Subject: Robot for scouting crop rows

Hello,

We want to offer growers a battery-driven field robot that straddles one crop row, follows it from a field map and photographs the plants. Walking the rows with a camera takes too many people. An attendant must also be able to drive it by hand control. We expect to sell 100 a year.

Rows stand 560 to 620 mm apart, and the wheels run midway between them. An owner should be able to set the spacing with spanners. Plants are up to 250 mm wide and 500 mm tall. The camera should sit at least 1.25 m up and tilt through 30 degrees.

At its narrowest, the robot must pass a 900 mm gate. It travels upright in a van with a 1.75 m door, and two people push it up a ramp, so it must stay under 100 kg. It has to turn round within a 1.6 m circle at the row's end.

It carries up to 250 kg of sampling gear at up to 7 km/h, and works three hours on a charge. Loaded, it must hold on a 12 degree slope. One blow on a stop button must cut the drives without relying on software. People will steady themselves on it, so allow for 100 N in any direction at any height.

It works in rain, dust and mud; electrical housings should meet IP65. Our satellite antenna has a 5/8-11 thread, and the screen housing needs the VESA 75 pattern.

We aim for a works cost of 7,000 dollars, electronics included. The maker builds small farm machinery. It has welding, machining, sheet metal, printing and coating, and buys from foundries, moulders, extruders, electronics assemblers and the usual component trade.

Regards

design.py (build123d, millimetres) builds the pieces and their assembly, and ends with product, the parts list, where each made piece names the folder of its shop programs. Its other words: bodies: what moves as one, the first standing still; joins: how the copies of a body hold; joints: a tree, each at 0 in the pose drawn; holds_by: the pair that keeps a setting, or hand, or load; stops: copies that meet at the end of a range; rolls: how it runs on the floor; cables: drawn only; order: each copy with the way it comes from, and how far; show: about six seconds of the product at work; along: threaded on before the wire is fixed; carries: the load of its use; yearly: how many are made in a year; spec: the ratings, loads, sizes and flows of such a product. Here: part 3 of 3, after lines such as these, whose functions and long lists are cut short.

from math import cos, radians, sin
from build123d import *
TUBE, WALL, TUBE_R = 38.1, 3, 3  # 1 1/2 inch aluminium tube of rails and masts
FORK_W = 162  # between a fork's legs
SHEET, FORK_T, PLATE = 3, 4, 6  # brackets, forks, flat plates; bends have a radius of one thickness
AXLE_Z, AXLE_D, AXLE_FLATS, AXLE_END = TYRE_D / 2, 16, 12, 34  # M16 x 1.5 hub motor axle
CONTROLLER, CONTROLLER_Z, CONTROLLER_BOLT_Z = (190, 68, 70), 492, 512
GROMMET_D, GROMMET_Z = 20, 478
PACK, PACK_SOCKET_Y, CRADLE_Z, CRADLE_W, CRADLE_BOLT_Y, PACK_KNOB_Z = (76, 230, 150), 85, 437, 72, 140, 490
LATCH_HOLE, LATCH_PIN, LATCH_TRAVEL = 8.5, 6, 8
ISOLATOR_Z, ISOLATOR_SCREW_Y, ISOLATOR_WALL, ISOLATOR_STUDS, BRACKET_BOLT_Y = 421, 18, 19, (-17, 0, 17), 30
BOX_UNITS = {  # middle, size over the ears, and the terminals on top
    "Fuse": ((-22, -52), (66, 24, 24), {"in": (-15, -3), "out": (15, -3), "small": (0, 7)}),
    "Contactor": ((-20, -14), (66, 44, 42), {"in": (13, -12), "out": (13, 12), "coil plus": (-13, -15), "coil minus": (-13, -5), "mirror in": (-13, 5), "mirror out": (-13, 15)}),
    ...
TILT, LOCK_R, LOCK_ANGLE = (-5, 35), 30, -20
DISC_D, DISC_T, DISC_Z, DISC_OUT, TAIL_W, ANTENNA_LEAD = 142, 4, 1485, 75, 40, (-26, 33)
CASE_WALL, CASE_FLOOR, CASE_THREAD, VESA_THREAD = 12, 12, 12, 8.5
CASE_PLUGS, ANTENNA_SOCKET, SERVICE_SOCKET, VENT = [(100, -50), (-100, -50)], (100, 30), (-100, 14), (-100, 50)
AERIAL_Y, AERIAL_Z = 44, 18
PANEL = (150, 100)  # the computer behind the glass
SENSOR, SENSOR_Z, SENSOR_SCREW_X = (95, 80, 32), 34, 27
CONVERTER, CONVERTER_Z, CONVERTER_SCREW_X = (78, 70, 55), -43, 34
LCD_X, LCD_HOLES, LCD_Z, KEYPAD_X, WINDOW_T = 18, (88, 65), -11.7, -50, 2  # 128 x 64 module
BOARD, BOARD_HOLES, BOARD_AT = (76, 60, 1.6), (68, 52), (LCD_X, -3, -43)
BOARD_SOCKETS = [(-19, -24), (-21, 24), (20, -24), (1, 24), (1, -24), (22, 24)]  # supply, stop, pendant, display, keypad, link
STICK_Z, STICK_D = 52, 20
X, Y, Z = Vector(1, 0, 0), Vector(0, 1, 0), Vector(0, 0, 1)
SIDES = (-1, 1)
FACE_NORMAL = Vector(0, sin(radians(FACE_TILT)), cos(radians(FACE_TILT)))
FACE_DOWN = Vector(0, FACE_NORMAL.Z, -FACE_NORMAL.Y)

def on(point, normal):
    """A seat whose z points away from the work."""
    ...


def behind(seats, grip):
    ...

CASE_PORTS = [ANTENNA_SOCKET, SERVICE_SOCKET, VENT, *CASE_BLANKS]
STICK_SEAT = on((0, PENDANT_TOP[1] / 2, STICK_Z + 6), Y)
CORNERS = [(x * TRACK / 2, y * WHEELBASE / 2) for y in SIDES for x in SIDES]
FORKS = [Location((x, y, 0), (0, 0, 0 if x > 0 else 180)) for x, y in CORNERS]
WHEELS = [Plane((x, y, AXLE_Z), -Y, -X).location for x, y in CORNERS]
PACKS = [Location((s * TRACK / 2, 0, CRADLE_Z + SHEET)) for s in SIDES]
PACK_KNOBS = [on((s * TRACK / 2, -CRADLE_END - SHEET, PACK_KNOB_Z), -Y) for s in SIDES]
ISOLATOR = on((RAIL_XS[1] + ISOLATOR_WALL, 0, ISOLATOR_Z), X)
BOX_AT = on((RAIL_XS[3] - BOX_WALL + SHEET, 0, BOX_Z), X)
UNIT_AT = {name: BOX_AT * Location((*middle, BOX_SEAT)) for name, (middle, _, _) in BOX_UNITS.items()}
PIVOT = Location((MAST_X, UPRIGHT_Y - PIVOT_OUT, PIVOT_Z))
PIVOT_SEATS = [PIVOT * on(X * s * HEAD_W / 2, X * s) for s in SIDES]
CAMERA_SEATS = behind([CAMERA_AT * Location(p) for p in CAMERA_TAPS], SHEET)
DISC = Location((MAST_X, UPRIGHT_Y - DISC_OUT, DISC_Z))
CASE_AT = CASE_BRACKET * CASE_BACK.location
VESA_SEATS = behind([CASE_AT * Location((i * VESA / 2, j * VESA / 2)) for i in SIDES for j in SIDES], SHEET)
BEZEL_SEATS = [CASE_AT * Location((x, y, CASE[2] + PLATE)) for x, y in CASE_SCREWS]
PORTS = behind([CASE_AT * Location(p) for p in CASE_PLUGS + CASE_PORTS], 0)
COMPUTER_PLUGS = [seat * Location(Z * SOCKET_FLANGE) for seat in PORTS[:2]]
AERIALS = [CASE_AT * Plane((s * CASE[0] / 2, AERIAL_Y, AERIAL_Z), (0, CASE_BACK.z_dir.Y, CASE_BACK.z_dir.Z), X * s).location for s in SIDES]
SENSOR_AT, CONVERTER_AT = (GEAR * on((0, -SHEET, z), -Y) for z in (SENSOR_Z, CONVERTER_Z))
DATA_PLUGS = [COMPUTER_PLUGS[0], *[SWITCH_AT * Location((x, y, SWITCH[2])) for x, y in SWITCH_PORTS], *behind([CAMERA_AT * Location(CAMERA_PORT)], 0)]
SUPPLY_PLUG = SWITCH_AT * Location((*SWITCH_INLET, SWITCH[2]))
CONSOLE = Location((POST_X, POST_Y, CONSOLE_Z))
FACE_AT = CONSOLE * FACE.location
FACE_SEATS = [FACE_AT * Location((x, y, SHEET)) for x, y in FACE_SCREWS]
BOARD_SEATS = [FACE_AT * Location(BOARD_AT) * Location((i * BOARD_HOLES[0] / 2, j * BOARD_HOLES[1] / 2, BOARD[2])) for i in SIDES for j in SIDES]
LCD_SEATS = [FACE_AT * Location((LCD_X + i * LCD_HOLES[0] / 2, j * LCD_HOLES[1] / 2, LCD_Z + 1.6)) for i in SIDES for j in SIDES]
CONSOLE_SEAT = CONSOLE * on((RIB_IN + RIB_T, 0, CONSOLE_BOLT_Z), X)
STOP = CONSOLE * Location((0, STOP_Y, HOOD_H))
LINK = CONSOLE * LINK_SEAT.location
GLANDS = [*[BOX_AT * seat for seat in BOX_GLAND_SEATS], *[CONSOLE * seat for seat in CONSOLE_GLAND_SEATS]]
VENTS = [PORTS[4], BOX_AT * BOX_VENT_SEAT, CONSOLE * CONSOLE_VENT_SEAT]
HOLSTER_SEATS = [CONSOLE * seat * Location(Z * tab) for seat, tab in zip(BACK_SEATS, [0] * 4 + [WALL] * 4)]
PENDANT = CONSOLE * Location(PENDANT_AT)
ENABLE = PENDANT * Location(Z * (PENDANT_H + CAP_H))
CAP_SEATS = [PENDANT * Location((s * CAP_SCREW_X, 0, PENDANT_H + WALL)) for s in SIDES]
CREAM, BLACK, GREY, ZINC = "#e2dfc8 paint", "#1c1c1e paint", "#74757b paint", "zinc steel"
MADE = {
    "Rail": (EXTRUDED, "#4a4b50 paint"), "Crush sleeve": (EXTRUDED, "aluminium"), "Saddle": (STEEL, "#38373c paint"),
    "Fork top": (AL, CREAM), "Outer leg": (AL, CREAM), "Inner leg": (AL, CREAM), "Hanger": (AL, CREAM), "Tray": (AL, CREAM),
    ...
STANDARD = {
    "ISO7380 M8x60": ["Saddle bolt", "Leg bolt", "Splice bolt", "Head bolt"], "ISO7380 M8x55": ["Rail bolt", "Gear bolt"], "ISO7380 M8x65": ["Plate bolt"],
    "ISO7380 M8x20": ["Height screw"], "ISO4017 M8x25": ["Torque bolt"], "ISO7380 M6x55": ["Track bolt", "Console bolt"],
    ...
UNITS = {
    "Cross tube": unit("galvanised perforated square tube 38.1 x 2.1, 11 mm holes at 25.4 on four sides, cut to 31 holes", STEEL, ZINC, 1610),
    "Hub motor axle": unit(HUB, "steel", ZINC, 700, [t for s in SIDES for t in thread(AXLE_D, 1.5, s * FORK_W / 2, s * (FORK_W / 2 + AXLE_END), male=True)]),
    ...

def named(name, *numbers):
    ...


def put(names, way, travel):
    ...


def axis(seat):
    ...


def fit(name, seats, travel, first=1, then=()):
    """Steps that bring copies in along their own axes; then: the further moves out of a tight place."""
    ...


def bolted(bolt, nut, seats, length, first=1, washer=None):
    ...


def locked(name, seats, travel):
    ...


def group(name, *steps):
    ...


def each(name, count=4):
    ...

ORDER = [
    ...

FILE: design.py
    group("camera", put("Camera cradle", Z, 10), put("Clinch nut", X, 10), put("Camera, Camera glass", Z, 10), *locked("Camera", CAMERA_SEATS, 50)),
    put("@camera", -Y, 80), *fit("Pivot screw", PIVOT_SEATS, 20), *fit("Pivot nut", behind(PIVOT_SEATS, 0), 12), put("Tilt knob", -X, 15),
    *fit("Data plug", DATA_PLUGS[3:], 50, 4),
    group("computer", put("Computer case", Z, 10), put(f"Data socket, Computer socket, Antenna socket, Service socket, Vent, {each('Blanking plug', 2)}", -axis(CASE_AT), 20),
          put("Data plug, Computer plug", -axis(CASE_AT), 15), *fit("Aerial", AERIALS, 15), *[put(name, axis(CASE_AT), 40) for name in ("Touch panel computer", "Case gasket", "Bezel")],
          *fit("Bezel screw", BEZEL_SEATS, 20)),
    put("@computer", axis(CASE_AT), 60), *locked("Case", VESA_SEATS, 15),

    group("face", put("Console face", Z, 10), put("Window", -FACE_NORMAL, 10), put("Keypad", FACE_NORMAL, 10)),
    group("console", put("Console shell", Z, 10), put("Stop button body, Stop button head", Z, 40),
          {"put": ["Stop button nut-1"], "path": [Z * -30, FACE_DOWN * 15, FACE_NORMAL * 70]}, put("Link socket", axis(LINK), 20),
          *fit("Gland", GLANDS[8:], 15, 9), *fit("Gland nut", behind(GLANDS[8:], 0), 20, 9, [FACE_NORMAL * 50]),
          *fit("Vent", VENTS[2:], 15, 3), *fit("Vent nut", behind(VENTS[2:], 0), 20, 2, [FACE_NORMAL * 50]),
          put("Console board", FACE_NORMAL, 55), *fit("Board screw", BOARD_SEATS, 60), put("Display", FACE_NORMAL, 20), *fit("Display screw", LCD_SEATS, 25),
          put("Console gasket", FACE_NORMAL, 10), put("@face", FACE_NORMAL, 10), *fit("Face screw", FACE_SEATS, 18),
          put("Holster", -X, 30), *fit("Holster screw", HOLSTER_SEATS, 18)),
    put("@console", Z, 120), *bolted("Console bolt", "Console nut", [CONSOLE_SEAT], 55),
    group("cap", put("Pendant cap", Z, 10), put("Enable button body, Enable button", Z, 25), put("Enable button nut", -Z, 25)),
    group("pendant", put("Pendant", Z, 10), put("Strain relief", -Z, 10), put("Thumb stick base, Thumb stick", Y, 25), put("@cap", Z, 15), *fit("Cap screw", CAP_SEATS, 28)),
    put("@pendant", Z, 70), *[{**put(f"Battery pack-{n}", Z, 170), "aside": {f"Pack knob-{n}": Y * -LATCH_TRAVEL}} for n in (1, 2)],
    {"put": named("Frame tie", 1, 2) + named("Mast tie", 1, 2), "in_place": "tied"},
]


def cable(d, finish, *route, start="frame"):
    """Through points and seats: it leaves a first seat, and enters a later one, along the seat's axis."""
    spots = [p.position if isinstance(p, Location) else Vector(p) for p in route]
    ways = [axis(p) * (-1 if k else 1) if isinstance(p, Location) else (spots[min(k + 1, len(spots) - 1)] - spots[max(k - 1, 0)]).normalized() for k, p in enumerate(route)]
    return {"d": d, "finish": finish, "through": [["frame" if k else start, p, w] for k, (p, w) in enumerate(zip(spots, ways))]}


def tip(seat, length):
    return seat * Location(Z * length)


def spot(place, *point):
    return (place * Location(point)).position


def panel_seat(side, y):
    """A lead's seat on the left or right side of the touch panel."""
    out = X * (side / abs(side))
    return CASE_AT * on(out * PANEL[0] / 2 + Y * y + Z * (CASE_FLOOR + 8), out)


def port(corner, end, x, z):
    """A lead's seat on a controller's outer (1) or inner (-1) end, x from its leg."""
    cx, cy = CORNERS[corner]
    sx, sy = cx / abs(cx), end * cy / abs(cy)
    return on((cx - sx * (FORK_W / 2 - x), cy + sy * CONTROLLER[0] / 2, z), Y * sy)


def bay(corner, *points):
    """Points measured outward from a fork's middle."""
    cx, cy = CORNERS[corner]
    return [(cx + x * cx / abs(cx), cy + y * cy / abs(cy), z) for x, y, z in points]


def across(z, *sag):
    """From the front left bay to the right one, under the cross tube."""
    way = [(-116, -135, z + 10), (-118, -10, z / 3 + 368)]
    return [*bay(0, *way), *sag, *bay(1, *way[::-1])]


def terminal(name, which):
    _, size, terminals = BOX_UNITS[name]
    return spot(UNIT_AT[name], *terminals[which], size[2] + 5)


def wire(d, finish, start, end, *over):
    """Inside the power box, by way of points in the box's own axes."""
    return cable(d, finish, start, *[spot(BOX_AT, *p) for p in over], end)


def helix(path, radius, turns):
    steps = round(6 * turns)
    return [path @ (k / steps) + (Y * sin(radians(60 * k)) - (path % (k / steps)).cross(Y) * cos(radians(60 * k))) * radius for k in range(steps + 1)]


LEAD, RED, GREEN = "black rubber", "#8c1c1c plastic", "#1fa23c plastic"
PACK_SOCKETS = [pack * on((0, PACK_SOCKET_Y, PACK[2] + 14), Z) for pack in PACKS]
TERMINALS = [ISOLATOR * on((x, 35, 10), Y) for x in ISOLATOR_STUDS]
MOUTHS, INLETS = [tip(seat, 23) for seat in GLANDS], behind(GLANDS, 11)
SUPPLY = [CONVERTER_AT * on((x, -CONVERTER[1] / 2, 22), -Y) for x in (-24, 8, 24)]
BOARD_PLUGS = [FACE_AT * Location(BOARD_AT) * Location((x, y, 9)) for x, y in BOARD_SOCKETS]
SPARE = [(100 + (54 + k % 3 * 3) * cos(radians(60 * k + 60)), 283 - k, 841 + (44 + k % 4) * sin(radians(60 * k + 60))) for k in range(24)]
COIL = helix(Spline((-237, 442, 846), (-247, 434, 790), (-247, 430, 725), (-240, 430, 697), (-224, 430, 688), (-208, 430, 698), (-203, 430, 725), (-203, 430, 772)), 7.5, 32.5)
COMPUTER_LEAD = [tip(COMPUTER_PLUGS[1], 34), (235, 370, 950), (281, 335, 859), (292, 235, 770), (270, 220, 695)]
POST_RUN = [(-178, 292, 642), (-170, 322, 686), (-140, 380, 729), (-110, 385, 810)]
BOX_RUN = [MOUTHS[4], (336, 152, 390), (290, 146, 428), (215, 140, 505), (165, 150, 545), (128, 236, 606)]
BAY_LOOP = [(45, -111, 441), (29, -44, 450), (43, -23, 486), (61, -53, 516), (53, -102, 504), (30, -128, 486), (-5, -126, 476)]
SENSOR_LEAD = [SENSOR_AT * on((35, SENSOR[1] / 2, 16), Y), (162, 306, 884), (171, 306, 860), (171, 306, 720), (158, 290, 692)]
CABLES = [
    # Motor leads, with their slack laid in the bays
    *[cable(8, LEAD, FORKS[n] * on((FORK_W / 2 + AXLE_END, 0, AXLE_Z), X), *bay(n, (128, 0, 235), (110, 0, 330), (112, 0, 450)), FORKS[n] * on((FORK_W / 2, 0, GROMMET_Z), X),
            *bay(n, (55, 25, 490), (60, 85, 522), (66, 105, 470), (35, 108, 440), (-40, 112, 438), (-62, 118, 462), (-20, 122, 468), (25, 112, 462), (18, 112, 500), (-12, 128, 508)),
            port(n, 1, 50, 505)) for n in range(4)],
    # CAN bus and enable line begin at the console and run, in sleeving, through the rear left, front left, front right and rear right controllers
    cable(4, LEAD, tip(LINK, 12), (-50, 304, 987), (-30, 338, 975), (-36, 376, 942), (-70, 385, 915), (-100, 385, 862), *[Vector(p) + Z * 5 for p in POST_RUN[::-1]],
          (-170, 245, 625), (-150, 165, 540), (-205, 150, 512), port(2, -1, 58, 512)),
    *[cable(12, LEAD, port(n, 1, 20, 480), *bay(n, (-55, 135, 470), (-10, 138, 452), (45, 118, 448), (50, 60, 440), (10, 0, 440), (5, -105, 445), (-45, -150, 468), (-54, -200, 470)),
            *bay(n, (-54, -300, 470), (-54, -420, 470)), port(n + 2, -1, 38, 475)) for n in (0, 1)],
    cable(7, LEAD, port(0, -1, 15, 470), (-196, -162, 470),
          *across(470, (-126, -335, 536), (-100, -340, 520), (-65, -340, 521), (-30, -320, 552), (10, -305, 562), (45, -300, 534), (78, -300, 506), (115, -300, 497)), (196, -162, 470), port(1, -1, 15, 470)),
    # The bus goes on to the sensor and ends at the computer
    *[cable(4, LEAD, *lead, (190, 215, 650), (150, 190, 590), (150, 155, 530), (205, 150, 515), port(3, -1, 58, 512)) for lead in (SENSOR_LEAD, COMPUTER_LEAD)],
    # Plus, 10 mm2: each pack has a stud of its own on the isolator, which joins only one of them to the power box. Minus: each pack to the minus bar
    cable(8, LEAD, PACK_SOCKETS[0], (-235, 70, 622), (-176, 20, 600), (-175, -15, 520), TERMINALS[0]),
    cable(8, LEAD, PACK_SOCKETS[1], (235, 95, 622), (160, 150, 595), (130, 248, 575), (-120, 248, 575), (-150, 150, 560), (-170, 35, 510), TERMINALS[2]),
    cable(10, LEAD, TERMINALS[1], (-170, -20, 500), (-160, -100, 512), *across(492, (-118, -335, 556), (-80, -335, 568), (-35, -335, 562), (20, -335, 542), (65, -330, 520), (117, -325, 512)),
          (196, -150, 445), (280, -158, 408), (336, -156, 384), MOUTHS[0]),
    cable(10, LEAD, PACK_SOCKETS[0], (-235, 50, 624), (-172, -10, 600), (-160, -100, 550), *across(512, (-110, -295, 566), (-40, -292, 572), (60, -300, 564), (130, -295, 572)),
          (196, -150, 492), (280, -160, 438), (336, -156, 420), MOUTHS[1]),
    cable(10, LEAD, PACK_SOCKETS[1], (300, 95, 622), (360, 115, 600), (368, 150, 530), (368, 164, 450), (352, 152, 420), MOUTHS[5]),
    wire(8, RED, INLETS[0], terminal("Fuse", "in"), (-62, -55, 39)),
    wire(8, RED, terminal("Fuse", "out"), terminal("Contactor", "in"), (-7, -45, 56)),
    wire(8, RED, terminal("Contactor", "out"), terminal("Fuse block", "in"), (-4, 14, 58)),
    wire(8, LEAD, INLETS[1], terminal("Fuse block", "front"), (-68, -8, 36), (-56, 16, 44)),
    wire(8, LEAD, INLETS[5], terminal("Fuse block", "rear"), (70, -8, 36), (56, 14, 44)),
    # Precharge bridges the contactor from the small fuse; the contactor closes only once the controllers report the pack's voltage
    wire(3, RED, terminal("Fuse", "small"), terminal("Precharge resistor", "in"), (5, -45, 45), (22, -50, 40)),
    wire(3, RED, terminal("Precharge resistor", "out"), terminal("Precharge relay", "in"), (52, -38, 45)),
    wire(3, RED, terminal("Precharge relay", "out"), terminal("Fuse block", "in"), (18, 10, 48)),
    # Each controller has its own fuse and its own 2 x 2.5 mm2 cable; on the right a loop in the bay pays out for the longer wheelbase
    cable(10, LEAD, MOUTHS[2], *bay(1, *BAY_LOOP), port(1, -1, 58, 472)),
    cable(10, LEAD, port(0, -1, 15, 512), (-196, -162, 512), *across(512, (-125, -322, 572), (-85, -322, 579), (0, -322, 579), (104, -322, 578), (135, -322, 556)),
          (196, -164, 514), (280, -174, 515), (336, -156, 494), MOUTHS[3]),
    cable(10, LEAD, MOUTHS[6], *bay(3, *BAY_LOOP), port(3, -1, 58, 472)),
    cable(10, LEAD, MOUTHS[7], (336, 154, 492), (250, 166, 500), (160, 162, 520), (135, 230, 562), (-125, 230, 562), (-150, 165, 520), (-196, 160, 492), port(2, -1, 15, 490)),
    *[wire(3.5, finish, INLETS[n], terminal("Fuse block", end), (s * 64, y, 44))
      for n, s, y, way in ((2, -1, 30, 0), (3, -1, 60, 1), (6, 1, 30, 3), (7, 1, 60, 2)) for finish, end in ((RED, way), (LEAD, "rear" if s > 0 else "front"))],
    # The small fuse feeds the converter, whose 12 V come back in the same lead; they go on to the console with the cores of both coils and the mirror contact
    *[wire(2, LEAD, INLETS[4], terminal(*end), (72, -45, 45), (40, -36, 62))
      for end in (("Fuse", "small"), ("Fuse block", "rear"), ("Precharge relay", "coil minus"))],
    *[wire(2, LEAD, INLETS[4], terminal("Contactor", end), (72, -45, 45), (40, -36, 62), (-15, -14, 67)) for end in ("coil plus", "coil minus", "mirror in")],
    wire(2, LEAD, terminal("Contactor", "coil plus"), terminal("Precharge relay", "coil plus"), (-12, -38, 68), (18, -32, 60)),
    wire(2, LEAD, terminal("Contactor", "mirror out"), terminal("Fuse block", "front"), (-34, 13, 58)),
    cable(4.5, RED, *BOX_RUN, (70, 250, 640), (33, 255, 660), (40, 250, 715), (60, 252, 750), (110, 250, 757), CONVERTER_AT * on((30, 10, CONVERTER[2]), Z)),
    cable(4.5, LEAD, *BOX_RUN, (70, 270, 637), (10, 280, 634), (-100, 285, 634), *POST_RUN, (-114, 450, 852), MOUTHS[9]),
    cable(4, LEAD, *SENSOR_LEAD, (110, 290, 692), SUPPLY[0]),
    cable(5, LEAD, *COMPUTER_LEAD, (170, 250, 685), SUPPLY[2]),
    cable(5, LEAD, tip(SUPPLY_PLUG, 34), (305, 270, 835), (312, 262, 760), (270, 250, 682), (160, 270, 680), SUPPLY[1]),
    # Network and antenna
    cable(6, GREEN, tip(DATA_PLUGS[3], 34), (104, 262, 1345), (124, 278, 1300), (134, 280, 1215), (143, 278, 1130), (158, 275, 1020), (170, 262, 893), (170, 258, 764), (176, 258, 692),
          (225, 262, 676), (280, 268, 692), (316, 275, 750), (312, 282, 796), tip(DATA_PLUGS[1], 34), start="camera"),
    # The slack of the computer's network lead and of the coax hangs in fore-and-aft loops, with a radius of about five diameters
    cable(6, GREEN, tip(DATA_PLUGS[0], 34), (16, 347, 993), (20, 335, 957), (24, 357, 928), (22, 395, 929), (15, 416, 960), (22, 406, 996), (40, 365, 1012), (62, 314, 1018),
          (88, 284, 1018), (122, 275, 1013), (149, 273, 989), (154, 277, 945), *SPARE, (164, 231, 878), (161, 189, 875), (162, 172, 837), (163, 200, 769), (168, 232, 715),
          (195, 246, 685), (254, 233, 665), (293, 232, 668), (314, 238, 694), (306, 248, 725), tip(DATA_PLUGS[2], 34)),

    cable(4, LEAD, DISC * on((*ANTENNA_LEAD, DISC_T - 20), -Z), (86, 300, 1425), (86, 298, 1365), (96, 281, 1325), (100, 280, 1275), (91, 285, 1212), (82, 281, 1159), (72, 292, 1131),
          (66, 322, 1128), (72, 339, 1152), (88, 327, 1212), (78, 331, 1256), (76, 316, 1284), (86, 286, 1285), (89, 271, 1258), (86, 280, 1205), (66, 296, 1160), (34, 321, 1118),
          (17, 350, 1093), tip(PORTS[2], 20)),
    cable(5, LEAD, tip(PORTS[3], 16), (205, 385, 1050), CASE_AT * Location((-80, -38, 0), (180, 0, 0))),  # the dust cap's tether
    *[cable(3, LEAD, CASE_AT * on((x, y, 9), Z), panel_seat(x, 0.8 * y)) for x, y in CASE_PORTS[:2]],
    *[cable(3, LEAD, CASE_AT * on((x, y, 15), Z), panel_seat(x, 0.8 * y)) for x, y in CASE_PLUGS],
    *[cable(2, LEAD, behind([seat], 10)[0], panel_seat(s, AERIAL_Y + 3)) for s, seat in zip(SIDES, AERIALS)],
    # Pendant and the console's inside. The stick counts only while the enable button is held
    *[cable(2, LEAD, PENDANT * on(Z * (WALL + 2), Z), spot(PENDANT, x, -7, STICK_Z), ENABLE * on((x, 0, -23), -Z)) for x in (-2.5, 2.5)],
    cable(3, LEAD, PENDANT * on(Z * (WALL + 2), Z), spot(PENDANT, 0, -6, STICK_Z - 8), PENDANT * STICK_SEAT * on(Z * -16, -Z)),
    cable(3, LEAD, behind([LINK], 15)[0], *[spot(CONSOLE, *p) for p in ((32, 0, 18), (32, 28, 18), (16, 60, 8), (-20, 68, -2))], BOARD_PLUGS[5]),
    # A retractile lead, heat-set to a coil 20 across; its tails run out of the last turns
    cable(5, LEAD, PENDANT * on(Z * -14, -Z), (-241, 426, 855), (-241, 431, 848), *COIL, (-205, 420, 779), (-207, 415, 787),
          (-220, 422, 816), (-223, 434, 840), (-213, 447, 860), (-193, 468, 857), (-173, 472, 854), (-159, 468, 863), MOUTHS[8]),
    cable(5, LEAD, INLETS[9], BOARD_PLUGS[0]), cable(4, LEAD, INLETS[8], BOARD_PLUGS[2]),
    # One contact of the stop button breaks both coils, the other the enable line, which leaves in another lead
    *[cable(1.4, RED, STOP * on((x, y, -34), -Z), BOARD_PLUGS[1] * Location(X * -(x + y / 2) * 2.5 / 3.5)) for x in (-3.5, 3.5) for y in (-3.5, 3.5)],
    cable(3, LEAD, FACE_AT * on((LCD_X + 12, 28, LCD_Z), -Z), BOARD_PLUGS[3]),
    cable(2, LEAD, FACE_AT * on((KEYPAD_X, -26, SHEET), -Z), BOARD_PLUGS[4]),
]
WHEEL_JOINTS = ["front left wheel", "front right wheel", "rear left wheel", "rear right wheel"]

product = {
    "name": "Crop scouting robot",
    "yearly": 100,
    "pieces": {
        **{name: {"folder": name.lower().replace(" ", "_"), "material": material, "finish": finish} for name, (material, finish) in MADE.items()},
        **{name: {"bought": size, "finish": ZINC} for size, names in STANDARD.items() for name in names},
        **UNITS,
    },
    "bodies": {
        # Set with spanners, and fixed here: each side 1 or 2 pitches out from this narrowest track, each fork one step out, the upper mast 50 higher
        "frame": [],
        **{wheel: [f"Hub motor shell-{n}", f"Tyre-{n}"] for n, wheel in enumerate(WHEEL_JOINTS, 1)},
        # The tilt knob also turns in its clinch nut
        "camera": ["Camera cradle-1", "Camera-1", "Camera glass-1", *named("Camera screw", 1, 2), *named("Camera lock washer", 1, 2), "Data plug-4", "Clinch nut-1", "Tilt knob-1"],
        "stop": ["Stop button head-1"], "isolator": ["Isolator knob-1"], "stick": ["Thumb stick-1"], "enable": ["Enable button-1"],
        **{f"latch {n}": [f"Pack knob-{n}"] for n in (1, 2)},
    },
    "joins": [
        *[[f"Plate pin-{n}", f"Mast plate-{(n + 1) // 2}", "press"] for n in range(1, 5)],
        *[[f"Cover insert-{n}", "Power box-1", "press"] for n in range(1, 9)],  # heat-set
        *[[f"Tube plug-{n}", f"Rail-{(n + 1) // 2}", "press"] for n in range(1, 9)],
        *[[f"Grommet-{n}", f"Outer leg-{n}", "snap"] for n in range(1, 5)],
        *[[f"Frame tie-{n}", "Cross tube-1", "tie"] for n in (1, 2)], *[[f"Mast tie-{n}", "Upper mast-1", "tie"] for n in (1, 2)],
        ["Tube plug-9", "Lower mast-1", "press"], ["Tube plug-10", "Upper mast-1", "press"], ["Spigot cap-1", "Spigot-1", "press"],
        # Clinched: the sheet flows into their undercuts
        ["Clinch nut-1", "Camera cradle-1", "press"], *[[f"Pack latch-{n}", f"Battery cradle-{n}", "press"] for n in (1, 2)],
        ["Console gasket-1", "Console shell-1", "glue"],  # bedded in polyurethane sealant, which fills the printed steps of its seat
        ["Window-1", "Console face-1", "glue"], ["Keypad-1", "Console face-1", "glue"], ["Pendant-1", "Holster-1", "snap"],
        ["Strain relief-1", "Pendant-1", "snap"], ["Thumb stick base-1", "Pendant-1", "snap"],
    ],
    "joints": [
        # The motors drive and slow the wheels. A spring closes the brake in each hub whenever its controller loses its supply or the enable line.
        *[{"name": wheel, "type": "hinge", "on": "frame", "moves": wheel, "at": at.position, "axis": X, "holds_by": [f"Hub motor shell-{n}", f"Hub motor axle-{n}"]}
          for n, (wheel, at) in enumerate(zip(WHEEL_JOINTS, WHEELS), 1)],
        {"name": "camera tilt", "type": "hinge", "on": "frame", "moves": "camera", "at": PIVOT.position, "axis": X, "range": TILT, "holds_by": ["Tilt knob-1", "Head bracket-1"]},
        # Latches, detents and springs of the rest lie inside the bought units. The isolator is on the left pack at 0, off at 90, on the right pack at 180.
        {"name": "stop button", "type": "slide", "on": "frame", "moves": "stop", "at": STOP.position, "axis": -Z, "range": [0, 4], "holds_by": ["Stop button head-1", "Stop button body-1"]},
        {"name": "isolator", "type": "hinge", "on": "frame", "moves": "isolator", "at": ISOLATOR.position, "axis": X, "range": [0, 180], "holds_by": ["Isolator knob-1", "Isolator switch-1"]},
        {"name": "stick", "type": "ball", "on": "frame", "moves": "stick", "at": (PENDANT * STICK_SEAT).position, "axis": Y,
         "range": [-20, 20], "holds_by": ["Thumb stick-1", "Thumb stick base-1"]},
        {"name": "enable", "type": "slide", "on": "frame", "moves": "enable", "at": ENABLE.position, "axis": -Z, "range": [0, 1.5], "holds_by": ["Enable button-1", "Enable button body-1"]},
        *[{"name": f"latch {n}", "type": "slide", "on": "frame", "moves": f"latch {n}", "at": seat.position, "axis": -Y, "range": [0, LATCH_TRAVEL],
           "holds_by": [f"Pack knob-{n}", f"Pack latch-{n}"]} for n, seat in enumerate(PACK_KNOBS, 1)],
    ],
    "stops": [{"joint": "camera tilt", "at": end, "between": ["Tilt knob-1", "Head bracket-1"]} for end in TILT],
    "rolls": {"along": -Y, "wheels": [[wheel, f"Tyre-{n}"] for n, wheel in enumerate(WHEEL_JOINTS, 1)]},
    "cables": CABLES,
    "order": ORDER,
    "show": [
        {"move": {"camera tilt": 30, "enable": 1.5, "stick.tilt": 20}, "seconds": 1}, {"move": {"roll": 700}, "seconds": 2.5},
        {"move": {"camera tilt": 0, "stick.tilt": -20}, "seconds": 0.6}, {"move": {"roll": 0}, "seconds": 1.8}, {"move": {"stop button": 4, "enable": 0, "stick.tilt": 0}, "seconds": 0.4},
    ],
    "carries": [{"on": named("Cross tube", 1, 2), "newtons": 3000}],
    "spec": {
        "size": [800, None, 1510], "grams": 90000, "mates": [["Computer case-1", "VESA 75"]],
        "ip": 65,  # of the housings and units; the wheel bays are open, and the pendant is a plain grip round a sealed stick
        "volts": 44, "watts": 375, "run_hours": 3.5,  # watts is the mean draw in the field; the peak is 2 kW
    },
}
